**Kick-off: tracked remote-control slope mower**

Contractors and road authorities mow banks that are too steep for a ride-on machine and too large for a brush cutter. Our dealers ask for a tracked, radio-controlled mower with a 1000 mm flail head, so that the operator can stand well clear. We plan 200 a year.

What it must do:

- Mow grass and brush on slopes of up to 40°, driving up, down and across.
- Travel at 3.5 km/h or more on the level.
- Press on soft ground with no more than 30 kPa on average, and clear stumps 130 mm high under the hull.
- Cut at any height from 50 to 400 mm.
- Carry other tools too: up to 270 kg, with the centre of mass 400 mm ahead of the coupling face, held low on level ground. One person must be able to change tools in the field.
- Stop the cutter within 5 s, and hold itself on the slope, when the operator presses stop or the signal is lost.
- Keep branches off the engine. People will also haul on whatever does this, so it must take 1 kN anywhere.

It travels on a small trailer with a bed of 2.0 x 1.6 m, and may weigh 600 kg ready to work. It lives outdoors in dust, mud and wet grass, and is hosed down.

Dealers do the servicing. Wearing and bought parts must be standard sizes that they can order locally, and whatever they service must come out without stripping the machine.

The list price should be near €29,000, which leaves us €15,000 for parts and labour.

We are a plate and welding shop with lathes. There is no money for press tools or moulds at this volume. Our tumbler takes plates up to 300 mm long; the edges of anything larger are finished by hand, so keep that work simple.

---

I start with the mass, because the slope, the ground and the trailer all depend on it. My aim is 470 kg dry, but the pieces add up to nearer 510 kg. With 30 L of oil and 9 L of petrol I work with 540 kg, or 5.3 kN.

## Standing on a 40° bank

The ground pressure sets the tracks. Two standard rubber belts 150 mm wide, with 684 mm between the end rollers, give 5300 / (2 x 150 x 684) = 26 kPa. A 100 mm belt would give 39 kPa and fail.

Climbing 40° takes 5.3 x sin 40° = 3.4 kN. The sprocket has 11 teeth of 60 mm pitch, so its radius is 105 mm and each side needs 179 N m before track friction. A 125 cm³ orbital wheel motor at 160 bar gives 318 N m in theory and 270 N m at 85%. It needs no reducer. It has taper roller bearings, since the sprocket sits 92 mm outside the hull wall, and a spring brake that oil holds off. At 102 rpm the track runs at 102 x 0.66 m = 67 m/min, or 4.0 km/h.

Across the slope, the rollers' outer edges stand 462 mm from the middle. Even with the centre of mass as high as the hull's rim, at 496 mm, it would tip only at 43°. Downhill is harder, because the head hangs out in front. Two blocks of five 12.7 mm plates behind the engine add 52 kg. About the front rollers they give 52 x 0.97 = 50 kg m, against about 44 kg m for an 85 kg head.

At the rated pull in reverse, the track draws the idler back with 2.57 x (1 + cos 40°) = 4.5 kN. A die spring of 132 N/mm, held 35 mm short on its stem, pushes with 4.6 kN, so the idler stays put in normal work. A trapped stone can still push it back 15 mm, at up to 6.6 kN.

## One engine, four flows

A belt to the cutter would have to cross the lift's hinge, so I use oil everywhere. Two variable piston pumps for the tracks would waste less power, but the €15,000 decides against them. I take a gear pump with four sections of 11, 4, 4 and 1 cm³, for the rotor, the two tracks and the lift, with four open-centre valves to ISO 4401-03 on one aluminium manifold.

The engine is a 740 cm³ petrol V-twin that gives 51 N m at 3600 rpm. All 20 cm³ at 160 bar would ask 51 N m in theory and about 57 N m with losses, so it can't carry everything at once. Mowing straight up 40° needs about 49 N m. When the engine's speed falls, the controller slows the tracks.

The oil tank fills the nose between two inner rails. Its strainer is in the middle and its breathers are at opposite corners, for any slope.

## A head that lifts, cuts and comes off

One large lift cylinder in the middle would run into the oil tank, so two of 40 mm bore lie in the bays between the rails and the hull's sides. Each pushes with 20.1 kN on a crank whose lever never falls below 113 mm. That gives 4.5 kN m, or 4.1 after friction. The 270 kg tool asks 270 x 9.81 x 0.70 = 1.9 kN m plus the arms' own weight. The 100 mm stroke swings the arms from -7° to 40°, which takes the blade tips from the ground to about 450 mm. The cylinders load the arms' bronze bushes with about 19 MPa.

The head hangs by two hooks on a 30 mm bar, and sprung plungers lock it. Wedges lead the hitch in from 24 mm to the side. Skids let the head stand by itself, and three quick couplers part the hoses.

A 10 cm³ gear motor drives the rotor directly, at 3570 rpm and 22 N m. A belt drive would need a second shaft and a case. The motor's guard stands out 173 mm, which the trailer allows. Sixty blades in 20 sets sweep a 350 mm circle at 65 m/s. The bent blades of neighbouring sets overlap, so no strip is left uncut. A brake valve holds 16 N m against 0.17 kg m², which stops the rotor in 0.17 x 374 / 16 = 4 s.

## Plates, rounds and two castings

Without press tools, the hull is laser-cut and folded from 4.76 mm plate, with 12.7 mm ribs where the track frames pull. Tabs and slots place the plates for welding, which a tube frame with a separate belly pan wouldn't do. The hull's sides and rails, the track brackets and the lift arms are S355, and most other plates S235. The lift's pin seats are reamed in line after welding. Plates that a hand meets and that are too long for the tumbler get only a 0.3 mm edge break, brushed at the bench.

Rollers, axles and pins are turned from bar. Only the spoked idler and the bell housing between engine and pump are sand-cast, as a pattern costs little. The wheels with their spacers are 103.6 mm wide between plates 104 mm apart, so they still slip in after powder coating, and the bolts draw the plates up.

The guard is a cage of 32 x 2 mm tube. If one post took the whole 1 kN at 221 mm above its foot, it would see 221 N m / 1330 mm³ = 166 MPa.

## Hoses, wires and the order of work

Hoses cross the open hull from the manifold. The head's three loop over the hood to a clamp. The rotor's pressure line inside the hull is too short for a hose, so it is a bent steel pipe. A 12 V battery feeds everything through a red isolator handle. A lost signal, the stop button or the isolator drops one relay. All valve coils then go dead, the ignition is earthed and the brakes close.

The hull is welded with its track frames. Then come wheels and idler forks, rear weights, fuel tank and electrics, travel motors, oil tank and valves, lift, engine with pump, cage and tracks. The cooler is 356 mm wide and lifts out between cage rails 378 mm apart. The battery follows through the same opening, and the filter element comes out under the cage.

## What holds and what doesn't yet

- **Slope of 40°:** missed in part. The drive has the torque, but I estimate that the machine tips downhill at 45° while mowing but at 40° with the head right up, which leaves no reserve, so the head must stay low. Heavier rear blocks must add reserve, here and for the 270 kg tool; their mass is to be worked out within 600 kg, with the chain curtain on and uphill tipping included. At 600 kg the tracks ask a ninth more, which takes the engine's last 2 N m. Grip needs a friction of 0.84. Tipping, grip and the engine's lubrication are to be tested.
- **Speed:** met on the level, 4.0 km/h against 3.5.
- **Ground pressure:** met with the flail head, 26 kPa now and 29 kPa at 600 kg, against 30. A 270 kg tool misses it at about 35 kPa, and more with heavier rear blocks. May such tools keep to firm ground?
- **Clearance:** met, 150 mm under the hull for stumps of 130 mm.
- **Cut:** met, 1000 mm wide and from 0 to 450 mm high, where 50 to 400 mm is asked. The lift doesn't float, so the operator follows the ground.
- **270 kg tool:** missed in part. The lift carries it, but I estimate that about 280 kg tips the machine, so this is a limit and no working load; to be tested.
- **Tool change by one person:** to be tested.
- **Stopping:** 4 s by calculation; to be tested, with the brakes' hold on the slope.
- **Guard:** the tube holds, with 166 MPa in S235. Its rear and front feet are bolted 64 and 55 mm inside the tubes, so both are 12.7 mm plates. At 4.76 mm, an upward pull of 1 kN at one tube would bend them: 64 N m / 98 mm³ = 653 MPa through the rear bolt's hole. A sideways pull asks more, 109 N m with the hoop's two posts sharing 217 N m, and the thick plate takes it with 109 N m / 699 mm³ = 156 MPa. The side legs' feet are only 4.76 mm thick, with both bolts in one line, and must still be worked out for that pull. The cage's strength, and whether rails 378 mm apart keep branches off the engine, are to be tested.
- **Trailer:** met as drawn, 1711 x 1369 mm on a bed of 2.0 x 1.6 m, and about 540 kg, to be weighed. Heavier rear blocks and the chain curtain must keep within 2.0 m and 600 kg.
- **Standard parts:** missed in part. Bearings, valves, couplers and tracks are catalogue sizes, but blades, rollers, idlers and sprockets are our own and must come from us. Blades must become a catalogue size, with lugs and balance to suit; may rollers, idlers and sprockets still come from us?
- **Service access:** missed in part. Cooler, battery and filter element come out with the cage on, the battery after the cooler. The travel motors come out inward, so cage, cooler and engine must be lifted off first. The motors must sit on bolted plates that draw outward through a wider hole, and the fuel tank must make room for the right one's bolts. Reach to the hoses, clearance to the track and the wall's strength are to be worked out. The suction strainer can't draw out rearward past the pump's inlet, so it needs another way out of the tank.
- **Mud and washing:** to be tested. The wheels' bearings are sealed, and three holes in the floor drain the bays that the ribs shut off.
- **Cost:** not costed; parts and labour must be priced against the €15,000 before release. The gear pump, the open-centre valves and the laser-cut hull serve it.

Two more weak spots stay open. The head is open in front so that brush reaches the rotor, and it can throw stones that way; the operator must stay well behind. A chain curtain must close the front from further ahead than the lip, which stands only 5 mm in front of the blades' circle. Brush can still push chains that hang down to the cut back into the blades, so their distance and length are to be found by test. The curtain must let brush through and pass a thrown-stone test. About 1.4 L of petrol lies below the outlet when the machine climbs 40°, so the engine can run dry there with petrol left; the tank's bottom and outlet must be reshaped.

The model that follows has none of these changes yet. Rear blocks, chain curtain, blades, motor plates, strainer and fuel outlet all hold up its release.

design.py (build123d, millimetres) builds the pieces and their assembly, and ends with product, the parts list, where each made piece names the folder of its shop programs. Its other words: bodies: what moves as one, the first standing still; joins: how the copies of a body hold; joints: a tree, each at 0 in the pose drawn; stops: copies that meet at the end of a range; loops: pins that close a linkage; couples: gears, screws, belts and cables; springs: their two ends; cables: drawn only; order: each copy with the way it comes from, and how far; show: about six seconds of the product at work; yearly: how many are made in a year; spec: the ratings, loads, sizes and flows of such a product; drives: what moves each axis; tools: tool points with their payload. Part 1 of 5:

FILE: design.py
"""Tracked, radio-controlled hydraulic slope mower with a 1000 mm flail head.

x to the right, y forward, z up from the ground. Plates of a weldment keep the
weldment's origin; turned pieces lie along their own z.
"""

import math
from functools import cache

from build123d import *


# Stock plate, and the inside radius that each is folded to
T2, T3, T5, T6, T8, T10, T13 = 1.9, 3.04, 4.76, 6.35, 7.94, 9.53, 12.7
FOLD_R = {T2: 2, T3: 4, T5: 6}
EDGE_BREAK = 0.3  # on the large plates that a hand meets; too large to tumble, they are brushed at the bench after the laser
BAND_T, BAND_R = 3, 4  # flat bar
COAT_PLAY = 0.4  # a wheel or a blade's bush slips in between welded, powder-coated plates, and the bolts draw these up to it
SIDES = (-1, 1)  # left, right
UP, DOWN, LEFT, RIGHT, FORWARD, BACK = (0, 0, 1), (0, 0, -1), (-1, 0, 0), (1, 0, 0), (0, 1, 0), (0, -1, 0)

# Threads: pitch and clearance hole; pipe threads by their major diameter
PITCH = {3: 0.5, 4: 0.7, 5: 0.8, 6: 1, 8: 1.25, 10: 1.5, 12: 1.75, 16: 2}
CLEAR = {3: 3.2, 4: 4.5, 5: 5.5, 6: 6.6, 8: 9, 10: 11, 12: 13.5}
WIDE = {8: 12, 10: 14}  # clearance holes where one weldment is bolted to another
G38, G12, G114 = (16.66, 1.337), (20.96, 1.814), (41.91, 2.309)  # ISO 228 G3/8, G1/2, G1 1/4

# Hull
HULL_X, HULL_REAR, HULL_FRONT, HULL_BOTTOM, HULL_TOP = 320, -125, 830, 150, 496
HULL_IN, FLOOR_TOP = HULL_X - T5, HULL_BOTTOM + T5
KICK_Y, TAIL_Z = -75, 184  # the floor rises to the rear plate
FLOOR_FRONT, RIM_FRONT = 770, 735
RIM_W = {-1: 45, 1: 72}  # the right rim covers the fuel tank
BAR_W = 36
BAR_Y, BAR_Z = HULL_REAR + BAR_W / 2, HULL_TOP - T13
RAIL_X, RAIL_REAR, RAIL_FRONT = 220, 424, 1015
RAIL_IN, BAY_W = RAIL_X - T5, HULL_IN - RAIL_X
RAIL_WINDOW = (565, 372, 180, 70)  # y, z, length, height
NOSE_TOP, NOSE_LIP, NOSE_WINDOW = 470, 975, (190, 390, 442)  # window: half width, bottom, top
RIB_H, RIB_WAIST, MEMBER_H = 85, 50, 42  # ribs and cross member carry the track frames
PLINTH_X, PLINTH_YS, PLINTH_TOP = 135, (40, 240), 187
PAD_L, PAD_W, PAD_HOLES = 70, 25, (-22, 22)  # a plate with two M8 threads
TAB_L, TAB_PLAY = 40, 0.2  # tabs and slots place the plates for welding
FLOOR_TABS, RAIL_TABS = (20, 320, 600), (520, 640)
FLOOR_DRAIN_D, FLOOR_DRAIN_Y = 20, 490  # rain and wash water leave the three bays that the ribs and the cross member shut off
CRANK_Z = 322
ENGINE_BOLTS = [(s * 100, y) for s in SIDES for y in (60, 205)]

# Rear panel and weights
GRILLE_R, GRILLE_SLOT, GRILLE_PITCH, GRILLE_SLOTS = 118, 14, 24, 9
PANEL_BOLTS = [(s * x, z) for s in SIDES for x, z in ((306, 468), (104, 468), (306, 332), (306, 198))]
WEIGHT_XS, WEIGHT_H, WEIGHT_PLATES = (73, 289), 272, 5
WEIGHT_HOLES = [(x, s * 114) for x in (91, 271) for s in SIDES]
WEIGHT_BOLTS = [(s * x, CRANK_Z + z) for s in SIDES for x, z in WEIGHT_HOLES]

# Cage
TUBE_D, TUBE_WALL, TUBE_R = 32, 2, 64
CAGE_X, CAGE_Z, CAGE_LOW, POST_X = 205, 722, 612, 304
HOOP_TOP, HOOP_X, KNEE_Z = 726, 215, 595
CROSS_YS = (402, 772)
CAGE_BENDS_Y, CAGE_FRONT = (432, 742), 993
COPE_BACK, HOOP_COPE = 9, 33.5  # tube ends stop short of the other tube's axis; the rails are notched to fit the hoop on its bend
FOOT_L, FOOT_W, FOOT_X, FOOT_BOLT_X, FOOT_BOLT_Y = 100, 44, 300, 293, 36
REAR_BAR_BOLT_X, FRONT_BAR_BOLT_X = 240, 150
FOOT_BOLTS = [(s * FOOT_BOLT_X, CROSS_YS[0] + e * FOOT_BOLT_Y) for s in SIDES for e in SIDES]

# Track 150 x 60 x 41 and its wheels
TRACK_X, TRACK_W, LINK, LINKS = 412, 150, 60, 41
CORD_IN, CORD_OUT, TREAD_H, GUIDE_H = 11, 6, 13, 22  # from the cord to the inner face and to the lugs' root
SPROCKET, TEETH, TOOTH_H = (52, 235), 11, 15
SPROCKET_R = TEETH * LINK / 2 / math.pi
SPROCKET_HOLES, SPROCKET_HOLE_D, SPROCKET_HOLE_R = 8, 30, 63
IDLER_Y, IDLER_Z, IDLER_D, IDLER_W, SPOKES = 904, 217, 192, 20, 6
ROLLER_D, ROLLER_W, ROLLER_PITCH = 110, 100, 228
ROLLER_YS = [125 + k * ROLLER_PITCH for k in range(4)]
ROLLER_Z = TREAD_H + CORD_OUT + CORD_IN + ROLLER_D / 2
CHEEK_GAP, ROLLER_PLATE_H = 104, 64
B6204 = (20, 47, 14)  # bore, outside, width
BEARING_IN = 24  # from a wheel's middle to its bearings
BEARING_OUT = BEARING_IN + B6204[2]
BRACKET_YS, BRACKET_TOP, BRACKET_LOW = (434, 703), 258, 72
TAIL_BRACKET_Y, TAIL_BRACKET_TOP = 188, 200  # carries the roller plates just ahead of the rear roller
BRACKET_ROOTS = {TAIL_BRACKET_Y: TAIL_BRACKET_TOP, **dict.fromkeys(BRACKET_YS, FLOOR_TOP + RIB_H)}  # how high each meets the hull
GUIDE, GUIDE_WALL, SLIDER, SLIDER_L = 50, 4, 40, 115
FORK_BACK, FORK_H = IDLER_Y - 124, 56
RECOIL, SLACKEN = 15, 35  # the fork gives way against its spring, and goes back further with the tension bolt wound out
FORK_RIB_L, FORK_RIB_H, FORK_RIB_PITCH = 70, 8, 22
GUIDE_REAR = BRACKET_YS[0] + T13
# ISO 10243 die spring, held at 4.6 kN on its stem: the rated pull puts 4.5 kN on the idler, and the recoil ends at 6.6 kN
SPRING_HOLE, SPRING_ROD, SPRING_FREE, SPRING_RATE, SPRING_FITTED = 40, 20, 203, 132, 168
SPRING_Y = FORK_BACK - SLIDER_L - T6 - SPRING_FITTED
SEAT_H, SEAT_NECK, SEAT_TAP, TENSION_D, TENSION_BOLT_L = 8, 16, (10, 24, 8.5, 28), 12, 120  # tap: M10, its depth, the drill and its depth
MOTOR_BOLTS = [(a * 52, b * 52) for a in SIDES for b in SIDES]  # wheel motor flange, 147 circle
WALL_BOLTS = [(SPROCKET[0] + y, SPROCKET[1] + z) for y, z in MOTOR_BOLTS]
MOTOR_PILOT, MOTOR_SHAFT, HUB_L, HUB_KEY = 100, 32, 50, (10, 19.3)  # DIN 6885 key 10 x 8

# Lift
PIVOT, PIVOT_D, PIN_D, PIN_PLAY = (778, 381), 25, 20, 0.3
CRANK_R, CRANK_LEAN = 125, 16.5
CRANK = (PIVOT[0] - CRANK_R * math.sin(math.radians(CRANK_LEAN)), PIVOT[1] - CRANK_R * math.cos(math.radians(CRANK_LEAN)))
ANCHOR = (453, 262)
ARM_X, ARM_GAP = RAIL_X + BAY_W / 2, 27
ARM_OUT = ARM_X + ARM_GAP / 2 + T6
BOSS_D, BOSS_L, BUSH = 50, 69, (25, 28, 21.5, 35, 1.5)  # bush: bore, outside, length, flange, flange thickness
PIVOT_SEAT_D, PIVOT_SEAT_L, ANCHOR_D, SEAT_STEP = 45, 10, 40, 10  # the pins' seats in the hull, whose spigots are so much smaller
KEEPER_ARM, KEEPER_STUB = 37, 19
HITCH_Y, HITCH_ZS, HITCH_BAR, HITCH_BAR_D, HITCH_BAR_X = 1073, (128, 335), (1053, 315), 30, 320
LOCK, LOCK_D, LOCK_PLAY, LOCK_STROKE, LOCK_THREAD = (1052, 150), 12, 1.5, 12, (20, 1.5)
CYL_BORE, CYL_ROD, CYL_TUBE, CYL_CLOSED, CYL_STROKE, CYL_EYE, CYL_EYE_W = 40, 25, 50, 275, 100, 40, 25
CYL_PORTS = (46, 174)
CYL_OUT = math.dist(ANCHOR, CRANK) - CYL_CLOSED


def crank_angle(long):
    """The angle at the pivot, between anchor and crank, with the cylinder so long."""
    base = math.dist(ANCHOR, PIVOT)
    return math.degrees(math.acos((base ** 2 + CRANK_R ** 2 - long ** 2) / (2 * base * CRANK_R)))


LIFT_RANGE = [math.trunc(10 * (crank_angle(CYL_CLOSED + out) - crank_angle(CYL_CLOSED + CYL_OUT))) / 10 for out in (0, CYL_STROKE)]  # from end to end of the stroke: cuts at 0 to 455

# Flail head
HOOD_X = 555
# The lip stands ahead of the blades' circle. Under it the head is open, so that brush reaches the rotor; the operator stands well behind
HOOD = [(1510, 411), (1510, 434), (1323, 484), (1080, 363), (1080, 140)]  # lip, brow, ridge, shoulder, skirt
HOOD_REAR, END_X = HOOD[-1][0], HOOD_X + T8
END_BOTTOM = [(1320, 122, 150), (1494, 200, 60)]
BEAM, BEAM_WALL, BEAM_ZS = 40, 3, (162, 322)
HOOK_X = ARM_OUT + 2.5
EAR_R, GUIDE_FLARE, GUIDE_RUN, GUIDE_Z = 24, 22, 45, 157  # a wedge behind each hook's ear leads the hitch in from 24 aside
# A skid inside each end plate is drawn stowed. Let down 116, it runs 40 under the blades; right down, the head stands on it and the hitch bar drops out of the hooks
SKID_Y, SKID_W, SKID_BOLT_Z, SKID_DROP = 1165, 60, 197, 140
SOLE, SOLE_W, SOLE_T, SOLE_R = [(SKID_Y - SKID_W / 2, 143), (1365, 143), (1400, 165)], 40, 8, 16  # its underside
SKID_LEG_W, SKID_LEG_T = 90, T8  # let down, the leg takes the ground's side thrust in a turn and across a slope
SKID_X, SKID_SLOT = HOOD_X - T5 - SKID_LEG_T, 8.4
SKID_BOLTS = [(SKID_Y, SKID_BOLT_Z + hole) for hole in PAD_HOLES]
ROTOR, TILT = (1330, 242), 32
ROTOR_D, ROTOR_WALL, ROTOR_X, DISC_D, COLLAR_L = 76, 5, HOOD_X - 24, 150, 8
STATIONS, STATION_PITCH, STATION_TURN = 20, 49, 144
BALANCE_R, BALANCE_ARC = 85, 110  # a weight at each end cancels the couple of the helix, 31,700 kg mm2
BALANCE_TURN = STATION_TURN * (STATIONS - 1) / 2
LUG_R, LUG_END, LUG_FOOT, LUG_GAP = 75, 17, 44, 17
PEG_W, PEG_L, PEG_HOLE = 4.5, 4, 8  # a peg under each lug finds its hole in the tube
STATION_XS = [STATION_PITCH * (k - (STATIONS - 1) / 2) for k in range(STATIONS)]
BLADE_W, BLADE_TIP_W, BLADE_L, BLADE_KNEE, BLADE_BEND, BLADE_FOLD_R = 35, 20, 100, 52, 32, 10
BLADE_EDGE_L, BLADE_BEVEL, BLADE_PLAY, BLADE_BUSH_D = 38, 40, 0.6, 18
END_HOLE, END_SLOT = 80, 54  # the rotor goes in through the slots, which covers then shut
UNIT_BOLTS = [(a * 41.5, b * 41.5) for a in SIDES for b in SIDES]  # UCF206
LOWER_BOLTS, UPPER_BOLTS = UNIT_BOLTS[::2], UNIT_BOLTS[1::2]
B6009, HOUSING_D, HOUSING_L, HOUSING_LIP = (45, 75, 16), 140, 26.5, 4
SAE_A_PILOT, SAE_A_BOLT, SAE_A_SHAFT, SAE_A_KEY = 82.55, 53.2, 19.05, (4.76, 11.8)  # SAE J744 A two-bolt flange
DRIVE_COLLAR_D, DRIVE_COLLAR_L = 32, 30
SPLINE_TEETH, SPLINE_PITCH_D, SPLINE_BORE, SPLINE_PLAY = 11, 17.46, 16, 0.08  # SAE J744 19-4, side fit: the motor's shaft floats in the collar
UNIT_RING, UNIT_GRUB_Z, UNIT_GRUB_TURN = (39.7, 2, 40), 35, 120  # outside, from, to
GUARD_L, GUARD_H, GUARD_EAR, GUARD_DEPTH = 184, 100, 32, {-1: 173, 1: 70}
GUARD_BOLTS = [(a * 111, b * 30) for a in SIDES for b in SIDES]

# Engine and pump
PTO_Y, PTO_PILOT, PTO_BOLT_R, PTO_SHAFT, PTO_L = 235, 146.05, 82.55, 25.4, 72  # SAE J609 B
PTO_BOLTS = [(PTO_BOLT_R * math.cos(a), PTO_BOLT_R * math.sin(a)) for a in map(math.radians, (45, 135, 225, 315))]
BELL_L, BELL_FLANGE_D, BELL_FLANGE, BELL_END, BELL_PORT = 135, 190, 12, 18, 11
PUMP_Y = PTO_Y + BELL_L
COUPLING_HUB, COUPLING_GAP = 35, 20  # size 28; its first hub ends with the crankshaft
COUPLING_GRUBS = [(PTO_SHAFT / 2, 52), (SAE_A_SHAFT / 2, 108)]  # the radius that each bears on, and its place
PUMP_SECTIONS = (70, 55, 55, 50)  # rotor, right track, left track, lift
PUMP_PORTS = [PUMP_Y + 18 + sum(PUMP_SECTIONS[:k]) + long / 2 for k, long in enumerate(PUMP_SECTIONS)]
SILENCER = (350, 543)
INTAKE_Y, INTAKE_TOP = 60, 695
TRANSMITTER = (13, 46, INTAKE_TOP)

# Tanks, valves, cooler
TANK_YS, TANK_TOP, TANK_X = (655, 1005), 375, RAIL_IN - T3 - 2  # 28 litres at the sight glass, and 2 in the lines
LID_TOP = TANK_TOP + T3
TANK_BOLTS = [(y, 420) for y in (830, 930)]
FILTER, DRAIN, SUCTION_Z, GAUGE_Z = (-172, 780), (-140, 953), 196, 345
BREATHERS = [(-185, 957), (185, 680)]  # at opposite corners, so that one is in the air on any slope
BAFFLE_X, BAFFLE_GAP, BAFFLE_TOP = -70, 90, 320  # the returning oil goes round its front end
HATCH, HATCH_HOLE, HATCH_D, HATCH_BOLT_R, GASKET, GASKET_SQUEEZED = (128, 895), 110, 150, 66, 2, 1.6  # for cleaning
HATCH_BOLTS = [(HATCH_BOLT_R * math.cos(a), HATCH_BOLT_R * math.sin(a)) for a in map(math.radians, range(0, 360, 60))]
TANK_SHIM, EMPTYING_Z = RAIL_IN - T3 - TANK_X, 178
NECK_D, NECK_H, NECK_THREAD = 50, 35, (42, 2)
PORT_D, PORT_H, SUCTION_D, SUCTION_H, SPIGOT = 28, 18, 56, 18, 4
BLOCK_Y, BLOCK_W, BLOCK_L, BLOCK_H, BLOCK_BOLT_Y = 855, 70, 250, 75, 112
BLOCK_Z = LID_TOP + T10
VALVE_YS = [50 * (k - 1.5) for k in range(4)]  # lift, left track, right track, rotor
VALVE_PORTS = {"P": (0, 10.4), "T": (0, -10.4), "A": (8.8, 0), "B": (-8.7, 0)}  # ISO 4401-03: P, A, T, B run clockwise on the manifold
VALVE_BOLTS, VALVE_PIN = [(21.5, -15.5), (-19, -16.25), (-19, 16.25), (21.5, 15.5)], (-11.5, 16.25)  # ISO 4401-03
WORK_Z, PRESSURE_Z, RETURN_Z, BLOCK_SEAT, BLOCK_SEAT_D = 60, 33, 15, 13, 15  # heights of the galleries
FITTING_L, UNION_L = 48, 28
PIPE_D, PIPE_WALL, PIPE_R, PIPE_RISE, PIPE_SOCKET = 15, 1.5, 30, 60, 10  # the rotor's pressure line is too short for a hose; ISO 8434-1, 15 L
FUEL_XS, FUEL_YS, FUEL_ZS = (232, HULL_IN - SPIGOT + T2), (-86, 128, 418), (160, 308, 480)  # 9 litres
FUEL_SLOPE, FUEL_WASHER = (200, 420), 3  # the top falls away from the silencer: where from, and how low
FUEL_SUMP, FUEL_LEDGE, FUEL_OUTLET = 210, 196, (245, 180)  # the bottom steps down past the travel motor and over the tail rib
FUEL_CAP = (268, -35)
FUEL_BOLTS = [(-50, 345), (170, 445), (246, 196), (382, 385)]  # high and low, near the tank's seams, so that it can't rock on its thin wall
FUEL_TAPPED = (8, 11, 6.8, 15)  # blind M8 in the tank's bosses: thread, its depth, the drill and its depth
FUEL_VENT_BACK = 35  # a second vent, so far up the slope from the front, breathes while the cap is under petrol
SHIELD_XS, SHIELD_YS, SHIELD_LOW = (220, 276), (220, 420), 360  # between the silencer and the fuel tank
SHIELD_BOLTS = [(262, y) for y in (240, 330)]
COOLER_REAR, COOLER_FRONT = (450, 655), (740, 575)
COOLER_SLOPE = math.degrees(math.atan2(COOLER_FRONT[1] - COOLER_REAR[1], COOLER_FRONT[0] - COOLER_REAR[0]))
COOLER_W, COOLER_L, COOLER_ALONG = 338, 210, 140  # it lifts out between the cage's rails
COOLER_BOLTS = [(a * 140, b * 118) for a in SIDES for b in SIDES]
CHEEK_BOLTS = [(475, 440), (715, 440)]
COUPLER_YS, COUPLER_Z, COUPLER_THREAD = [BLOCK_Y + y for y in VALVE_YS[1:]], 520, (22, 1.5)

# Electrics
BATTERY_SIZE, BATTERY = (87, 175, 155), (-105, 555)  # it lifts out through the cooler's opening, and no hose crosses it
TRAY_LIP, CUSHION, CUSHION_SQUEEZED = 20, 6, 4
STRAP_Y, STRAP_W, STRAP_BOLT_X, STRAP_BOLT_L = 566, 40, 54, 170  # a socket passes between two of the pump's relief valves
STRAP_Z = FLOOR_TOP + T2 + BATTERY_SIZE[2] + CUSHION_SQUEEZED
STRAP_BOLTS = [(BATTERY[0] + s * STRAP_BOLT_X, STRAP_Y) for s in SIDES]
ISOLATOR, ISOLATOR_BOLT = (-36, 446), 27
BOX, BOX_SIZE, BOX_WALL = (155, 415), (200, 130, 52), 3
BOX_BOLTS = [(a * 45, b * 57) for a in SIDES for b in SIDES]
LID_BOLTS = [(a * 92, b * 57) for a in SIDES for b in SIDES]
BOARD_L, BOARD_W, BOARD_T, BOARD_Z = 150, 92, 1.6, 10
BOARD_BOLTS = [(a * 70, b * 41) for a in SIDES for b in SIDES]
GLANDS = [(1, -28), (1, 0), (1, 28), (-1, -28), (-1, 28)]  # end of the box, height
GLAND_Z = 32
SOCKETS = {  # on the board, one behind each gland: first pin, pitch, pins in a row, rows, height
    "ENGINE": ((63, -32.5), 4.2, 4, 2, 12), "VALVES": ((63, -10), 4.2, 7, 2, 12), "RECEIVER": ((69, 24), 2.5, 4, 1, 7), "SUPPLY": ((-68, -29), 7.2, 2, 1, 10), "BUTTON": ((-69, 27), 2.5, 2, 1, 7)}
SOCKET_ROWS = 5.5  # Mini-Fit Jr
RECEIVER, RECEIVER_BOLT = (460, 432), 40
CLIPS, CLIP_EYE = [(399, 472), (455, 472)], (10, 3.5)  # they hold the aerial's lead: so far above their bolts, and off the wall
AERIAL = (-240, 497, 638)
KNOB_X, CHOKE_Y, KEY_Y = -292, 15, -66

# Outlines of the turned pieces, as (radius, z): outside and bore, each from the lower end to the upper
BEARING_SEAT = B6204[1] / 2 - 0.01  # N7, as the outer ring turns


def both_ends(half):
    """A profile that is symmetric about z = 0, from its upper half."""
    return [(r, -z, *fillet_r) for r, z, *fillet_r in reversed(half)] + half


def plain(d, z0, z1, edge=0.5):
    """A plain round with both ends chamfered; a negative edge gives a bore."""
    return [(d / 2 - edge, z0), (d / 2, z0 + abs(edge)), (d / 2, z1 - abs(edge)), (d / 2 - edge, z1)]


def pin_profile(d, long):
    """A pin that hangs from z = 0, with a stub above for its keeper."""
    r, stub = d / 2 - 0.03, KEEPER_STUB / 2
    return [(r - 1, -long), (r, 2 - long), (r, 0), (stub, 0), (stub, T6 + 2), (stub - 1, T6 + 3)]


def seat_profile(d, long):
    """A pin's seat that stands on a hull plate, with a spigot through it."""
    spigot = (d - SEAT_STEP) / 2
    return [(spigot - 0.5, -T5), (spigot, 0.5 - T5), (spigot, 0), (d / 2, 0), (d / 2, long - 0.5), (d / 2 - 0.5, long)]


WHEEL_BORE = [(20, BEARING_IN), (BEARING_SEAT, BEARING_IN), (BEARING_SEAT, BEARING_OUT - 0.5), (BEARING_SEAT + 0.5, BEARING_OUT)]
ROLLER_GROOVE = (30, 27)  # radius, half width: room for the guide teeth
ROLLER_OUT = both_ends([ROLLER_GROOVE, (ROLLER_D / 2, ROLLER_GROOVE[1]), (ROLLER_D / 2, ROLLER_W / 2 - 2), (ROLLER_D / 2 - 2, ROLLER_W / 2)])
ROLLER_IN = both_ends(WHEEL_BORE + [(43, BEARING_OUT), (47, ROLLER_W / 2)])
IDLER_OUT = both_ends([(IDLER_D / 2, IDLER_W / 2), (IDLER_D / 2 - 14, IDLER_W / 2), (IDLER_D / 2 - 16, 6, 3), (37, 6, 5), (35, BEARING_OUT)])
IDLER_IN = both_ends(WHEEL_BORE)
SPACER_L = (CHEEK_GAP - COAT_PLAY) / 2 - BEARING_OUT
AXLE_END = BEARING_OUT + SPACER_L - 0.25
AXLE_OUT = both_ends([(13, BEARING_IN), (B6204[0] / 2 - 0.005, BEARING_IN), (B6204[0] / 2 - 0.005, AXLE_END - 1), (B6204[0] / 2 - 1, AXLE_END)])
AXLE_TAP, AXLE_CORE, AXLE_DRILL = 22, 10.2, 28
SPACER_OUT, SPACER_IN = plain(28, 0, SPACER_L), plain(20.2, 0, SPACER_L, -0.3)
HUB_SEAT = 56
HUB_OUT = [(31, -HUB_L / 2), (32, 1 - HUB_L / 2), (32, -T13 / 2), (HUB_SEAT / 2, -T13 / 2), (HUB_SEAT / 2, HUB_L / 2 - 1), (HUB_SEAT / 2 - 1, HUB_L / 2)]
HUB_IN = plain(MOTOR_SHAFT + 0.02, -HUB_L / 2, HUB_L / 2, -0.8)
STEM_R, STEM_L, NECK_END = SPRING_ROD / 2 - 0.25, SPRING_FITTED - RECOIL, SPRING_FITTED + T6  # the stem's shoulder stops the recoil at any setting
SEAT_OUT = [(SPRING_HOLE / 2 - 1, -SEAT_H), (SPRING_HOLE / 2 - 0.5, 0.5 - SEAT_H), (SPRING_HOLE / 2 - 0.5, 0), (STEM_R, 0), (STEM_R, STEM_L), (SEAT_NECK / 2, STEM_L), (SEAT_NECK / 2, NECK_END - 0.5), (SEAT_NECK / 2 - 0.5, NECK_END)]
BOSS_OUT, BOSS_IN = plain(BOSS_D, -BOSS_L / 2, BOSS_L / 2, 1), plain(BUSH[1] - 0.02, -BOSS_L / 2, BOSS_L / 2, -0.8)
ANCHOR_L = (BAY_W - ARM_GAP) / 2
ANCHOR_OUT, ANCHOR_IN = seat_profile(ANCHOR_D, ANCHOR_L), plain(PIN_D, -T5, ANCHOR_L, -0.5)
PIVOT_SEAT_OUT, PIVOT_SEAT_IN = seat_profile(PIVOT_SEAT_D, PIVOT_SEAT_L), plain(PIVOT_D, -T5, PIVOT_SEAT_L, -0.5)
PIVOT_PIN, ANCHOR_PIN, ROD_PIN = pin_profile(PIVOT_D, 106), pin_profile(PIN_D, 104), pin_profile(PIN_D, 42)
GREASE_HOLE, GREASE_D, GREASE_Z = (6, 9, 5, 56), 3, -44  # in the pivot pin: M6, its depth, the way and its depth; the cross hole
BLADE_BUSH_L = LUG_GAP - COAT_PLAY
BLADE_BUSH_OUT, BLADE_BUSH_IN = plain(BLADE_BUSH_D, -BLADE_BUSH_L / 2, BLADE_BUSH_L / 2), plain(12.3, -BLADE_BUSH_L / 2, BLADE_BUSH_L / 2, -0.3)
STUB_PLUG = [(31.8, -30), (32.8, -29), (32.8, 0), (ROTOR_D / 2, 0), (ROTOR_D / 2, COLLAR_L)]
JOURNAL = END_X - ROTOR_X + HOUSING_LIP
DRIVE_STUB_L = JOURNAL + B6009[2] - 1
DRIVE_STUB_OUT = STUB_PLUG + [(26, COLLAR_L), (26, JOURNAL), (B6009[0] / 2 + 0.005, JOURNAL), (B6009[0] / 2 + 0.005, DRIVE_STUB_L - 1), (B6009[0] / 2 - 0.5, DRIVE_STUB_L)]
DRIVE_STUB_IN = [(12.5, -30), (12.5, DRIVE_STUB_L - DRIVE_COLLAR_L), (DRIVE_COLLAR_D / 2, DRIVE_STUB_L - DRIVE_COLLAR_L), (DRIVE_COLLAR_D / 2, DRIVE_STUB_L - 0.5), (DRIVE_COLLAR_D / 2 + 0.5, DRIVE_STUB_L)]
UNIT_SHOULDER, END_STUB_L = END_X - ROTOR_X - 1, END_X - ROTOR_X + 42  # the shoulder stands 3 clear of the bearing, whose grub screws hold the stub
END_STUB_OUT = STUB_PLUG + [(19, COLLAR_L), (19, UNIT_SHOULDER), (14.995, UNIT_SHOULDER), (14.995, END_STUB_L - 1), (14, END_STUB_L)]
DRIVE_COLLAR_OUT, DRIVE_COLLAR_IN = plain(DRIVE_COLLAR_D + 0.08, 0, DRIVE_COLLAR_L), plain(SPLINE_BORE, 0, DRIVE_COLLAR_L, -1)
HOUSING_OUT = [(END_HOLE / 2 - 0.7, -3), (END_HOLE / 2 - 0.2, -2.5), (END_HOLE / 2 - 0.2, 0), (HOUSING_D / 2, 0), (HOUSING_D / 2, HOUSING_L - 1), (HOUSING_D / 2 - 1, HOUSING_L)]
HOUSING_IN = [(27, -3), (27, HOUSING_LIP - 1), (34, HOUSING_LIP - 1), (34, HOUSING_LIP), (B6009[1] / 2, HOUSING_LIP), (B6009[1] / 2, HOUSING_LIP + B6009[2] - 0.5), (B6009[1] / 2 + 0.5, HOUSING_LIP + B6009[2]),
              (SAE_A_PILOT / 2 + 0.02, HOUSING_LIP + B6009[2]), (SAE_A_PILOT / 2 + 0.02, HOUSING_L - 0.5), (SAE_A_PILOT / 2 + 0.5, HOUSING_L)]
HOUSING_SEAT_D, HOUSING_SEAT = 18, 12.5  # counterbores
BELL_OUT = [(PTO_PILOT / 2 - 0.5, -3), (PTO_PILOT / 2 - 0.02, -2.5), (PTO_PILOT / 2 - 0.02, 0), (BELL_FLANGE_D / 2, 0), (BELL_FLANGE_D / 2, BELL_FLANGE), (73, BELL_FLANGE), (70, BELL_L)]
BELL_IN = [(63.5, -3), (61.5, BELL_L - BELL_END, 3), (SAE_A_PILOT / 2 + 0.02, BELL_L - BELL_END), (SAE_A_PILOT / 2 + 0.02, BELL_L - 0.5), (SAE_A_PILOT / 2 + 0.5, BELL_L)]


def boss_profile(d, high):
    """A weld boss that stands on a tank wall, with a spigot 4 under its diameter through the wall."""
    return [(d / 2 - 2.5, -SPIGOT), (d / 2 - 2, 0.5 - SPIGOT), (d / 2 - 2, 0), (d / 2, 0), (d / 2, high - 0.5), (d / 2 - 0.5, high)]


NECK_OUT, PORT_OUT, SUCTION_OUT = boss_profile(NECK_D, NECK_H), boss_profile(PORT_D, PORT_H), boss_profile(SUCTION_D, SUCTION_H)
NECK_IN, PORT_IN, SUCTION_IN = ([(thread[0] / 2, -SPIGOT), (thread[0] / 2, high)] for thread, high in ((NECK_THREAD, NECK_H), (G38, PORT_H), (G114, SUCTION_H)))
BOSS_HOLE = -3.6  # a wall's hole for a weld boss, from the boss's diameter


# Sketches and planes that many pieces use

def side(x):
    """The plane at x, with y and z as its axes; it extrudes to the right."""
    return Plane.YZ.offset(x)


def across(y):
    """The plane at y, with x and z as its axes; it extrudes to the rear."""
    return Plane.XZ.offset(-y)


def level(z):
    return Plane.XY.offset(z)


def outline(*corners):
    """A polygon; a corner with a third number is rounded to that radius."""
    with BuildSketch() as sketch:
        Polygon(*[c[:2] for c in corners], align=None)
        for x, y, r in (c for c in corners if len(c) == 3):
            fillet(sketch.vertices().sort_by_distance((x, y, 0))[0], r)
    return sketch.sketch


def oblong(x0, x1, y0, y1, r=0):
    return outline(*[(x, y, r) if r else (x, y) for x, y in ((x0, y0), (x1, y0), (x1, y1), (x0, y1))])


def symmetric(*half):
    """A polygon from its right half."""
    return outline(*half, *[(-c[0], *c[1:]) for c in reversed(half) if c[0]])


def rounds(d, *spots):
    with BuildSketch() as sketch:
        with Locations(*(spots or [(0, 0)])):
            Circle(d / 2)
    return sketch.sketch


def tabs(long, wide, spots, play=0):
    """Tabs, or with play their slots."""
    with BuildSketch() as sketch:
        with Locations(*spots):
            Rectangle(long + play, wide + play)
    return sketch.sketch


def splined(tip, play=0):
    """The section of the rotor motor's shaft, with its teeth out to that radius."""
    def flank(r):
        return math.pi * SPLINE_PITCH_D / SPLINE_TEETH / 4 - 0.45 * (r - SPLINE_PITCH_D / 2) + play
    root = SPLINE_BORE / 2 - 0.3
    tooth = [(root, -flank(root)), (tip, -flank(tip)), (tip, flank(tip)), (root, flank(root))]
    return [tuple(Vector(corner).rotate(Axis.Z, 360 * k / SPLINE_TEETH))[:2] for k in range(SPLINE_TEETH) for corner in tooth]


def hexagon(flats):
    with BuildSketch() as sketch:
        RegularPolygon(flats / 2, 6, major_radius=False)
    return sketch.sketch


def keyed(d, key):
    """A round with a key or keyway (width, reach from the axis) toward +x."""
    with BuildSketch() as sketch:
        Circle(d / 2)
        Rectangle(key[1], key[0], align=(Align.MIN, Align.CENTER))
    return sketch.sketch


def folded(points, t, r=None):
    """The section of a folded sheet. The points run along one face, and the metal lies to their left."""
    r = r or FOLD_R[t]
    ways = [math.atan2(b[1] - a[1], b[0] - a[0]) for a, b in zip(points, points[1:])]
    near, far = [], []
    for (x, y), before, after in zip(points, ways[:1] + ways, ways + ways[-1:]):
        turn = math.remainder(after - before, math.tau)
        mitre, reach = before + turn / 2, t / math.cos(turn / 2)
        radii = [(r + t,), (r,)][::1 if turn > 0 else -1] if turn else [(), ()]
        near.append((x, y, *radii[0]))
        far.append((x - reach * math.sin(mitre), y + reach * math.cos(mitre), *radii[1]))
    return outline(*near, *reversed(far))


def cut_edges(plate, t):
    """The sharp edges that the laser leaves along both faces of a plate."""
    def sharp(edge):
        normals = [face.normal_at(edge @ 0.5) for face in plate.faces() if edge in face.edges()]
        return normals[0].dot(normals[-1]) < 0.5
    return [edge for edge in plate.edges() if abs(edge.length - t) > 0.01 and sharp(edge)]


def turned(outside, bore=None):
    """The half section of a turned piece, ready to revolve about z."""
    bore = bore or [(0, outside[0][1]), (0, outside[-1][1])]
    return Plane.XZ * outline(*outside, *reversed(bore))


def drilled(d, depth, core=None, core_depth=None):
    """The half section of a blind hole from z = 0 downward, with the drill's point; a tapped one has a longer core."""
    core, core_depth = core or d, core_depth or depth
    steps = [(d / 2, -depth), (core / 2, -depth)] if core < d else []
    return Plane.XZ * outline((0, 0), (d / 2, 0), *steps, (core / 2, -core_depth), (0, -core_depth - 0.3 * core))


def facing(way, *spots, x=None):
    """Places whose z points along way."""
    return [Plane(spot, x_dir=x, z_dir=way).location for spot in spots]


def head_plane(s, x):
    """The plane at s * x on the rotor's axis: z points outward, x along the tilted guard, toward the front on the right."""
    return Plane((s * x, *ROTOR), x_dir=(0, s * math.cos(math.radians(TILT)), s * math.sin(math.radians(TILT))), z_dir=(s, 0, 0))


COOLER_PLANE = Plane(Pos(0, *COOLER_REAR) * Rot(COOLER_SLOPE, 0, 0) * Pos(0, COOLER_ALONG, 0))
CUT = Mode.SUBTRACT


# Hull

def bracket_tab(y):
    """The bottom and top of the tab of the track bracket at y."""
    return HULL_BOTTOM + 15, BRACKET_ROOTS[y] - 12


def seat_holes(face):
    """A side's or a rail's holes for the seats of the lift's pins."""
    return [face * rounds(d - SEAT_STEP + 0.3, at) for d, at in ((PIVOT_SEAT_D, PIVOT), (ANCHOR_D, ANCHOR))]


def hull_side(s, brushed):
    """A side plate with its rim folded inward."""
    rim = [(s * HULL_X, HULL_BOTTOM), (s * HULL_X, HULL_TOP), (s * (HULL_X - RIM_W[s]), HULL_TOP)]
    wall = side(min(s * HULL_X, s * HULL_IN))
    with BuildPart() as plate:
        extrude(across(HULL_FRONT) * folded(rim[::s], T5), HULL_FRONT - HULL_REAR)
        extrude(side(0) * outline((HULL_REAR, TAIL_Z), (KICK_Y, HULL_BOTTOM), (FLOOR_FRONT, HULL_BOTTOM), (HULL_FRONT, 215, 20), (HULL_FRONT, 438, 20), (RIM_FRONT + 25, BAR_Z), (RIM_FRONT, BAR_Z),
                                  (RIM_FRONT, HULL_TOP + 1), (HULL_REAR + BAR_W, HULL_TOP + 1), (HULL_REAR + BAR_W, BAR_Z), (HULL_REAR, BAR_Z)), HULL_X + 1, both=True, mode=Mode.INTERSECT)
        extrude(wall * rounds(MOTOR_PILOT + 0.4, SPROCKET), T5, mode=CUT)
        extrude(wall * rounds(CLEAR[12], *WALL_BOLTS), T5, mode=CUT)
        for hole in seat_holes(wall):
            extrude(hole, T5, mode=CUT)
        extrude(wall * rounds(CLEAR[8], PIVOT_KEEPER), T5, mode=CUT)
        extrude(wall * oblong(CRANK[0] - 20, ROD_KEEPER[0] + 15, CRANK[1] - 21, CRANK[1] + 21, 20), T5, mode=CUT)  # the rod's pin comes out here
        extrude(wall * tabs(TAB_L, 2 * T5, [(y, HULL_BOTTOM) for y in FLOOR_TABS], TAB_PLAY), T5, mode=CUT)
        for y in BRACKET_ROOTS:
            low, top = bracket_tab(y)
            extrude(wall * tabs(T13, top - low, [(y + T13 / 2, (low + top) / 2)], TAB_PLAY), T5, mode=CUT)
        extrude(level(HULL_TOP - T5) * rounds(CLEAR[8], *[(x, y) for x, y in FOOT_BOLTS if x * s > 0]), T5, mode=CUT)
        if s < 0:
            extrude(wall * rounds(36, ISOLATOR), T5, mode=CUT)
            extrude(wall * rounds(CLEAR[6], *ISOLATOR_BOLTS, *RECEIVER_BOLTS, *CLIPS, *[(BOX[0] + y, BOX[1] + z) for y, z in BOX_BOLTS]), T5, mode=CUT)
            extrude(level(HULL_TOP - T5) * rounds(12.4, (KNOB_X, CHOKE_Y), (KNOB_X, KEY_Y)), T5, mode=CUT)
        else:
            extrude(wall * rounds(WIDE[8], *FUEL_BOLTS), T5, mode=CUT)
            extrude(level(HULL_TOP - T5) * rounds(CLEAR[6], *SHIELD_BOLTS), T5, mode=CUT)
            extrude(level(HULL_TOP - T5) * oblong(FUEL_CAP[0] - 60, FUEL_CAP[0] + 28, FUEL_CAP[1] - 28, FUEL_CAP[1] + 28, 27), T5, mode=CUT)  # notch for the filler neck
        if brushed:
            chamfer(cut_edges(plate, T5), EDGE_BREAK)
    return plate.part


PIVOT_KEEPER, ANCHOR_KEEPER, ROD_KEEPER = (PIVOT[0], PIVOT[1] + KEEPER_ARM), (ANCHOR[0], ANCHOR[1] + KEEPER_ARM), (CRANK[0] + KEEPER_ARM, CRANK[1])
ISOLATOR_BOLTS = [(ISOLATOR[0], ISOLATOR[1] + s * ISOLATOR_BOLT) for s in SIDES]
RECEIVER_BOLTS = [(RECEIVER[0] + s * RECEIVER_BOLT, RECEIVER[1]) for s in SIDES]


def make_left_side(brushed=True):
    return hull_side(-1, brushed)


def make_right_side(brushed=True):
    return hull_side(1, brushed)


def make_floor(brushed=True):
    tail = (HULL_REAR + 5, TAIL_Z - 5 * (TAIL_Z - HULL_BOTTOM) / (KICK_Y - HULL_REAR))
    with BuildPart() as floor:
        extrude(side(0) * folded([tail, (KICK_Y, HULL_BOTTOM), (RAIL_FRONT, HULL_BOTTOM)], T5), HULL_IN, both=True)
        for s in SIDES:  # the arms swing beside the nose
            extrude(level(HULL_BOTTOM) * oblong(s * RAIL_X, s * (HULL_X + 20), FLOOR_FRONT, RAIL_FRONT + 20, 8), T5, mode=CUT)
        extrude(level(HULL_BOTTOM) * rounds(36, *ENGINE_BOLTS), T5, mode=CUT)  # a socket reaches the engine bolts
        extrude(level(HULL_BOTTOM) * rounds(CLEAR[6], *STRAP_BOLTS), T5, mode=CUT)
        extrude(level(HULL_BOTTOM) * rounds(FLOOR_DRAIN_D, *[(x, FLOOR_DRAIN_Y) for x in (-ARM_X, 0, ARM_X)]), T5, mode=CUT)
        if brushed:
            chamfer(cut_edges(floor, T5), EDGE_BREAK)
        extrude(level(HULL_BOTTOM) * tabs(2 * T5, TAB_L, [(s * HULL_IN, y) for s in SIDES for y in FLOOR_TABS]), T5)
        extrude(level(HULL_BOTTOM) * tabs(T5, TAB_L, [(s * (RAIL_X - T5 / 2), y) for s in SIDES for y in RAIL_TABS], TAB_PLAY), T5, mode=CUT)
        extrude(level(HULL_BOTTOM) * tabs(TAB_L, T13, [(s * ARM_X, y + T13 / 2) for s in SIDES for y in BRACKET_ROOTS], TAB_PLAY), T5, mode=CUT)
    return floor.part


def make_plinth():
    with BuildPart() as plinth:
        extrude(across(PLINTH_YS[1]) * folded([(PLINTH_X, FLOOR_TOP), (PLINTH_X, PLINTH_TOP), (-PLINTH_X, PLINTH_TOP), (-PLINTH_X, FLOOR_TOP)], T5), PLINTH_YS[1] - PLINTH_YS[0])
        extrude(level(PLINTH_TOP - T5) * rounds(CLEAR[10], *ENGINE_BOLTS), T5, mode=CUT)
    return plinth.part


@cache
def make_rail(brushed=True):
    top = NOSE_TOP - T5
    y, z, long, high = RAIL_WINDOW
    with BuildPart() as rail:
        extrude(side(0) * outline((RAIL_REAR, FLOOR_TOP), (RAIL_FRONT, FLOOR_TOP), (RAIL_FRONT, top - 8), (RAIL_FRONT - 8, top), (RAIL_REAR, top, 20)), T5)
        extrude(side(0) * oblong(y - long / 2, y + long / 2, z - high / 2, z + high / 2, 25), T5, mode=CUT)  # hose window
        extrude(side(0) * tabs(TAB_L, 2 * T5, [(y, FLOOR_TOP) for y in RAIL_TABS]), T5)
        for hole in seat_holes(side(0)):
            extrude(hole, T5, mode=CUT)
        extrude(side(0) * rounds(CLEAR[8], ANCHOR_KEEPER), T5, mode=CUT)
        extrude(side(0) * rounds(CLEAR[8], *TANK_BOLTS, *CHEEK_BOLTS), T5, mode=CUT)
        if brushed:
            chamfer(cut_edges(rail, T5), EDGE_BREAK)
    return rail.part


@cache
def make_rib():
    with BuildPart() as rib:
        extrude(across(T13) * outline((-BAY_W / 2, 0), (BAY_W / 2, 0), (BAY_W / 2, RIB_H), (22, RIB_WAIST, 15), (-22, RIB_WAIST, 15), (-BAY_W / 2, RIB_H)), T13)
        extrude(across(T13) * tabs(TAB_L, 2 * T5, [(0, 0)]), T13)
    return rib.part


@cache
def make_tail_rib():
    """Leads the tail bracket's load from the hull's side into the plinth."""
    with BuildPart() as rib:
        extrude(across(T13 / 2) * oblong(PLINTH_X, HULL_IN, FLOOR_TOP, PLINTH_TOP), T13)
        extrude(across(T13 / 2) * tabs(TAB_L, 2 * T5, [(ARM_X, FLOOR_TOP)]), T13)
    return rib.part


def make_cross_member(brushed=True):
    """Joins the rear ribs, so that the track frames don't bend the floor."""
    with BuildPart() as member:
        extrude(across(T13) * symmetric((RAIL_IN, 0), (RAIL_IN, RIB_H), (RAIL_IN - 20, RIB_H, 10), (90, MEMBER_H, 60)), T13)
        if brushed:
            chamfer(cut_edges(member, T13), EDGE_BREAK)
    return member.part


def make_nose(brushed=True):
    with BuildPart() as nose:
        extrude(side(0) * folded([(RAIL_FRONT + T5, HULL_BOTTOM), (RAIL_FRONT + T5, NOSE_TOP), (NOSE_LIP, NOSE_TOP)], T5), RAIL_X, both=True)
        extrude(level(NOSE_TOP - T5) * rounds(CLEAR[8], *[(s * FRONT_BAR_BOLT_X, CAGE_FRONT - 5) for s in SIDES]), T5, mode=CUT)
        extrude(across(RAIL_FRONT + T5) * oblong(-NOSE_WINDOW[0], *NOSE_WINDOW, 10), T5, mode=CUT)
        extrude(across(RAIL_FRONT + T5) * rounds(40, (0, GAUGE_Z), (0, EMPTYING_Z)), T5, mode=CUT)  # for the sight glass and the drain plug
        if brushed:
            chamfer(cut_edges(nose, T5), EDGE_BREAK)
    return nose.part


def make_rear_frame(brushed=True):
    face = across(HULL_REAR + T6)
    with BuildPart() as frame:
        extrude(face * oblong(-HULL_IN, HULL_IN, TAIL_Z, BAR_Z), T6)
        extrude(face * rounds(2 * GRILLE_R + 10, (0, CRANK_Z)), T6, mode=CUT)
        for s in SIDES:
            extrude(face * oblong(s * 150, s * 275, CRANK_Z - 85, CRANK_Z + 85, 20), T6, mode=CUT)
        if brushed:
            chamfer(cut_edges(frame, T6), EDGE_BREAK)
        extrude(face * rounds(6, *PANEL_BOLTS), T6, mode=CUT)  # M6
        extrude(face * rounds(CLEAR[10], *WEIGHT_BOLTS), T6, mode=CUT)
    return frame.part


def make_top_bar(brushed=True):
    with BuildPart() as bar:
        extrude(oblong(-HULL_X, HULL_X, -BAR_W / 2, BAR_W / 2), T13)
        if brushed:
            chamfer(cut_edges(bar, T13), EDGE_BREAK)
        extrude(rounds(10, *[(s * REAR_BAR_BOLT_X, 0) for s in SIDES]), T13, mode=CUT)  # M10
    return bar.part


def make_rear_panel(brushed=True):
    face = across(HULL_REAR)
    with BuildPart() as panel:
        extrude(face * oblong(-HULL_X, HULL_X, TAIL_Z, HULL_TOP - 2, 6), T3)
        with BuildSketch(face.shift_origin((0, HULL_REAR, CRANK_Z))):
            with GridLocations(GRILLE_PITCH, 0, GRILLE_SLOTS, 1):
                Rectangle(GRILLE_SLOT, 2 * GRILLE_R + 2)
            Circle(GRILLE_R, mode=Mode.INTERSECT)
        extrude(amount=T3, mode=CUT)
        if brushed:
            chamfer(cut_edges(panel, T3), EDGE_BREAK)
        extrude(face * rounds(CLEAR[6], *PANEL_BOLTS), T3, mode=CUT)
        extrude(face * rounds(CLEAR[10], *WEIGHT_BOLTS), T3, mode=CUT)
    return panel.part


@cache
def make_weight():
    with BuildPart() as weight:
        extrude(oblong(*WEIGHT_XS, -WEIGHT_H / 2, WEIGHT_H / 2, 8), T13)
        extrude(rounds(2 * GRILLE_R), T13, mode=CUT)  # leaves the fan's intake free
        extrude(rounds(CLEAR[10], *WEIGHT_HOLES), T13, mode=CUT)
    return weight.part


def make_coupler_plate():
    with BuildPart() as plate:
        extrude(side(0) * outline((COUPLER_YS[0] - 20, 440), (COUPLER_YS[-1] + 24, 440), (COUPLER_YS[-1] + 24, COUPLER_Z + 27, 15), (COUPLER_YS[0] - 20, COUPLER_Z + 27, 15)), T10)
        extrude(side(0) * rounds(COUPLER_THREAD[0] + 0.5, *[(y, COUPLER_Z) for y in COUPLER_YS]), T10, mode=CUT)
    return plate.part


@cache
def make_pad():
    with BuildPart() as pad:
        extrude(oblong(-PAD_L / 2, PAD_L / 2, -PAD_W / 2, PAD_W / 2, 4), T10)
        extrude(rounds(8, *[(x, 0) for x in PAD_HOLES]), T10, mode=CUT)  # M8
    return pad.part


# Cage: centre lines, and the notches (diameter, point, direction) where one tube meets another

CAGE_BASE, HOOP_BASE = HULL_TOP + T5, HULL_TOP + T13
LEG_LEAN = Vector(CAGE_X - POST_X, 0, CAGE_Z - KNEE_Z).normalized()
HOOP_PATH = [(-POST_X, 0, HOOP_BASE), (-POST_X, 0, KNEE_Z), (-HOOP_X, 0, HOOP_TOP), (HOOP_X, 0, HOOP_TOP), (POST_X, 0, KNEE_Z), (POST_X, 0, HOOP_BASE)]
LEG_PATH = [(POST_X, 0, CAGE_BASE), (POST_X, 0, KNEE_Z), tuple(Vector(CAGE_X, 0, CAGE_Z) - LEG_LEAN * COPE_BACK)]
RAIL_PATH = [(0, BAR_Y + COPE_BACK, CAGE_Z), (0, CAGE_BENDS_Y[0], CAGE_Z), (0, CAGE_BENDS_Y[1], CAGE_LOW), (0, CAGE_FRONT, CAGE_LOW), (0, CAGE_FRONT, NOSE_TOP + T13)]
NOTCH_D = TUBE_D + 0.15  # 1 17/64 inch
LEG_NOTCH = (NOTCH_D, (CAGE_X, 0, CAGE_Z), (0, 1, 0))
CROSSBAR_NOTCHES = [(NOTCH_D, (s * CAGE_X, 0, 0), (0, 1, 0)) for s in SIDES]
HOOP_FALL = 21  # the hoop's slope where the rails meet it


def rail_notch(s):
    return HOOP_COPE, (0, BAR_Y, CAGE_Z - 0.8), (s * math.cos(math.radians(HOOP_FALL)), 0, -math.sin(math.radians(HOOP_FALL)))


def cage_tube(path, *notches):
    with BuildPart() as tube:
        with BuildLine() as line:
            if len(path) > 2:
                FilletPolyline(*path, radius=TUBE_R)
            else:
                Line(*path)
        with BuildSketch(Plane(path[0], z_dir=Vector(path[1]) - Vector(path[0]))):
            Circle(TUBE_D / 2)
            Circle(TUBE_D / 2 - TUBE_WALL, mode=CUT)
        sweep(path=line.wire())
        for d, at, way in notches:
            extrude(Plane(at, z_dir=way) * rounds(d), TUBE_D, both=True, mode=CUT)
    return tube.part


def make_hoop():
    return cage_tube(HOOP_PATH)


def make_left_cage_rail():
    return cage_tube(RAIL_PATH, rail_notch(-1))


def make_right_cage_rail():
    return cage_tube(RAIL_PATH, rail_notch(1))


@cache
def make_cage_leg():
    return cage_tube(LEG_PATH, LEG_NOTCH)

@cache
def make_crossbar():
    return cage_tube([(s * (CAGE_X - COPE_BACK), 0, 0) for s in SIDES], *CROSSBAR_NOTCHES)


def cage_bar(half, wide, tube_x, bolts, bolt, brushed, notch=0):
    """Thick, as its bolts stand well inside the tubes. The notch is given by its half width."""
    with BuildPart() as bar:
        extrude(oblong(-half, half, -wide / 2, wide / 2, 4), T13)
        if notch:
            extrude(oblong(-notch, notch, 0, wide, 10), T13, mode=CUT)
        if brushed:
            chamfer(cut_edges(bar, T13), EDGE_BREAK)
        extrude(rounds(10, *[(s * tube_x, 0) for s in SIDES]), T13, mode=CUT)  # the tubes vent and drain here
        extrude(rounds(WIDE[bolt], *bolts), T13, mode=CUT)
    return bar.part


def make_cage_rear_bar(brushed=True):
    return cage_bar(HULL_X + 3, BAR_W + 4, POST_X, [(s * REAR_BAR_BOLT_X, 0) for s in SIDES], 10, brushed, notch=90)  # keeps clear of the air cleaner


def make_cage_front_bar(brushed=True):
    return cage_bar(CAGE_X + 23, FOOT_W, CAGE_X, [(s * FRONT_BAR_BOLT_X, -5) for s in SIDES], 8, brushed)


@cache
def make_cage_foot():
    with BuildPart() as foot:
        extrude(oblong(FOOT_X - FOOT_W / 2, FOOT_X + FOOT_W / 2, -FOOT_L / 2, FOOT_L / 2, 6), T5)
        extrude(rounds(10, (POST_X, 0)), T5, mode=CUT)
        extrude(rounds(WIDE[8], *[(FOOT_BOLT_X, s * FOOT_BOLT_Y) for s in SIDES]), T5, mode=CUT)
    return foot.part


# Running gear

def track_bracket(y, *upper):
    """Carries the roller plates from the hull's side, where it has a tab. x = 0 is the track's middle."""
    hull, cheek, plate_top = HULL_X - TRACK_X, CHEEK_GAP / 2, ROLLER_Z + ROLLER_PLATE_H / 2
    with BuildPart() as bracket:
        extrude(across(T13 / 2) * outline((hull, HULL_BOTTOM), (-cheek - T6 - 10, HULL_BOTTOM, 8), (-cheek - T6, plate_top), (-cheek, plate_top), (-cheek, BRACKET_LOW), (cheek, BRACKET_LOW), (cheek, plate_top), (cheek + T6, plate_top),
                                          *upper, (hull, BRACKET_ROOTS[y])), T13)
        extrude(across(T13 / 2) * oblong(hull - T5, hull, *bracket_tab(y)), T13)
    return bracket.part


def guide_bracket(y, hole):
    """A track bracket that carries the guide tube too."""
    with BuildPart() as bracket:
        add(track_bracket(y, (38, 185, 20), (38, BRACKET_TOP, 6), (-38, BRACKET_TOP, 20)))
        extrude(across(T13 / 2) * rounds(56, (0, 135)), T13, mode=CUT)  # mud falls through
        extrude(across(T13 / 2) * hole, T13, mode=CUT)
    return bracket.part


@cache
def make_front_bracket():
    seat = GUIDE / 2 + 0.1
    return guide_bracket(BRACKET_YS[1], oblong(-seat, seat, IDLER_Z - seat, IDLER_Z + seat, 4))


@cache
def make_rear_bracket():
    return guide_bracket(BRACKET_YS[0], rounds(TENSION_D, (0, IDLER_Z)))  # M12 for the tension bolt


@cache
def make_tail_bracket():
    return track_bracket(TAIL_BRACKET_Y, (-45, TAIL_BRACKET_TOP, 40))


@cache
def make_roller_plate(brushed=True):
    low, top, first, last = ROLLER_Z - ROLLER_PLATE_H / 2, ROLLER_Z + ROLLER_PLATE_H / 2, ROLLER_YS[0], ROLLER_YS[-1]
    with BuildPart() as plate:
        extrude(side(0) * outline((first - 32, low, 28), (last + 34, low, 26), (last + 34, top - 14, 22), (last - 40, top, 40), (first - 32, top, 28)), T6)
        if brushed:
            chamfer(cut_edges(plate, T6), EDGE_BREAK)
        extrude(side(0) * rounds(CLEAR[12] - 1, *[(y, ROLLER_Z) for y in ROLLER_YS]), T6, mode=CUT)
    return plate.part


def box_tube(size, wall, long):
    with BuildPart() as tube:
        with BuildSketch():
            RectangleRounded(size, size, 1.5 * wall)
            RectangleRounded(size - 2 * wall, size - 2 * wall, 0.5 * wall, mode=CUT)
        extrude(amount=long)
    return tube.part


GUIDE_L = FORK_BACK - SLACKEN - GUIDE_REAR


@cache
def make_guide_tube():
    return box_tube(GUIDE, GUIDE_WALL, GUIDE_L)


@cache
def make_slider():
    return box_tube(SLIDER, GUIDE_WALL, SLIDER_L)


@cache
def make_slider_cap():
    with BuildPart() as cap:
        extrude(oblong(1 - SLIDER / 2, SLIDER / 2 - 1, 1 - SLIDER / 2, SLIDER / 2 - 1, 5), T6)
        extrude(rounds(SEAT_NECK + 0.5), T6, mode=CUT)
    return cap.part


@cache
def make_fork_back():
    with BuildPart() as back:
        extrude(across(FORK_BACK + T10) * oblong(-CHEEK_GAP / 2, CHEEK_GAP / 2, IDLER_Z - FORK_H / 2, IDLER_Z + FORK_H / 2), T10)
        extrude(across(FORK_BACK + T10) * rounds(26, (0, IDLER_Z)), T10, mode=CUT)  # a socket reaches the spring's bolt
    return back.part


@cache
def make_fork_cheek():
    low, top, front, r = IDLER_Z - FORK_H / 2, IDLER_Z + FORK_H / 2, IDLER_Y + FORK_H / 2, FORK_H / 2 - 1
    with BuildPart() as cheek:
        extrude(side(0) * outline((FORK_BACK, low, 3), (front, low, r), (front, top, r), (FORK_BACK, top, 3)), T6)
        extrude(side(0) * rounds(CLEAR[12] - 1, (IDLER_Y, IDLER_Z)), T6, mode=CUT)
    return cheek.part


@cache
def make_fork_rib():
    with BuildPart() as rib:
        extrude(outline((0, 0), (FORK_RIB_H, 0), (FORK_RIB_H, FORK_RIB_L - 14), (3, FORK_RIB_L), (0, FORK_RIB_L)), T5 / 2, both=True)
    return rib.part


def revolved(outside, bore=None):
    with BuildPart() as piece:
        revolve(turned(outside, bore), Axis.Z)
    return piece.part


@cache
def make_spring():
    return revolved(plain(SPRING_HOLE - 1, 0, SPRING_FITTED), plain(SPRING_ROD + 0.5, 0, SPRING_FITTED, -0.5))


@cache
def make_spring_seat():
    with BuildPart() as seat:
        revolve(turned(SEAT_OUT), Axis.Z)
        revolve(level(NECK_END) * drilled(*SEAT_TAP), Axis.Z, mode=CUT)
    return seat.part


@cache
def make_roller():
    return revolved(ROLLER_OUT, ROLLER_IN)


def spoke_windows():
    """The windows between the idler's spokes, with draft from the middle plane."""
    with BuildPart() as windows:
        for s in SIDES:
            with BuildSketch(Plane((0, 0, 0), x_dir=(1, 0, 0), z_dir=(0, 0, s))):
                with PolarLocations(60, SPOKES):
                    Trapezoid(40, 30, 68, rotation=90)
                fillet(vertices(), 8)
            extrude(amount=8, taper=-3)
    return windows.part


@cache
def make_idler():
    with BuildPart() as idler:
        revolve(turned(IDLER_OUT, IDLER_IN), Axis.Z)
        add(spoke_windows(), mode=CUT)
    return idler.part


@cache
def make_axle():
    with BuildPart() as axle:
        revolve(turned(AXLE_OUT), Axis.Z)
        for s in SIDES:  # M12 at both ends
            revolve(Plane((0, 0, s * AXLE_END), z_dir=(0, 0, s)) * drilled(12, AXLE_TAP, AXLE_CORE, AXLE_DRILL), Axis.Z, mode=CUT)
    return axle.part


@cache
def make_spacer():
    return revolved(SPACER_OUT, SPACER_IN)


@cache
def make_sprocket():
    root = SPROCKET_R - CORD_IN
    with BuildPart() as sprocket:
        with BuildSketch() as wheel:
            Circle(root)
            with PolarLocations(root + TOOTH_H / 2 - 1, TEETH):
                Trapezoid(24, TOOTH_H + 2, 70, rotation=-90)
            fillet(wheel.vertices(), 4)
            with PolarLocations(SPROCKET_HOLE_R, SPROCKET_HOLES):
                Circle(SPROCKET_HOLE_D / 2, mode=CUT)
            Circle(HUB_SEAT / 2 + 0.2, mode=CUT)
        extrude(amount=T13 / 2, both=True)
    return sprocket.part


@cache
def make_hub():
    with BuildPart() as hub:
        revolve(turned(HUB_OUT, HUB_IN), Axis.Z)
        extrude(oblong(0, HUB_KEY[1], -HUB_KEY[0] / 2, HUB_KEY[0] / 2), HUB_L / 2, both=True, mode=CUT)
    return hub.part


@cache
def make_hub_washer():
    with BuildPart() as washer:
        extrude(rounds(50), T5)
        extrude(rounds(CLEAR[12]), T5, mode=CUT)
    return washer.part


# Lift

@cache
def make_arm_plate(brushed=True):
    with BuildPart() as arm:
        extrude(side(0) * outline((PIVOT[0] - 34, PIVOT[1] + 50, 36), (CRANK[0] - 42, CRANK[1] - 30, 28), (880, CRANK[1] - 22, 80), (1010, HITCH_ZS[0], 40), (HITCH_Y, HITCH_ZS[0]), (HITCH_Y, HITCH_ZS[1] + 8), (1000, HITCH_ZS[1] + 8, 60)), T6)
        extrude(side(0) * rounds(BOSS_D + 0.4, PIVOT), T6, mode=CUT)
        extrude(side(0) * rounds(PIN_D + PIN_PLAY, CRANK), T6, mode=CUT)
        extrude(side(0) * rounds(CLEAR[8], ROD_KEEPER), T6, mode=CUT)
        extrude(side(0) * rounds(HITCH_BAR_D + 0.4, HITCH_BAR), T6, mode=CUT)
        extrude(side(0) * rounds(LOCK_D + LOCK_PLAY, LOCK), T6, mode=CUT)
        extrude(side(0) * rounds(70, (870, 315), (985, 255)), T6, mode=CUT)
        if brushed:
            chamfer(cut_edges(arm, T6), EDGE_BREAK)
    return arm.part


@cache
def make_pivot_boss():
    return revolved(BOSS_OUT, BOSS_IN)


@cache
def make_anchor_boss():
    return revolved(ANCHOR_OUT, ANCHOR_IN)


@cache
def make_pivot_seat():
    return revolved(PIVOT_SEAT_OUT, PIVOT_SEAT_IN)


def make_hitch_plate(brushed=True):
    with BuildPart() as plate:
        extrude(across(HITCH_Y + T6) * oblong(-ARM_OUT, ARM_OUT, *HITCH_ZS, 4), T6)
        for s in SIDES:
            extrude(across(HITCH_Y + T6) * oblong(s * 25, s * 205, HITCH_ZS[0] + 45, HITCH_ZS[1] - 45, 25), T6, mode=CUT)
        if brushed:
            chamfer(cut_edges(plate, T6), EDGE_BREAK)
    return plate.part
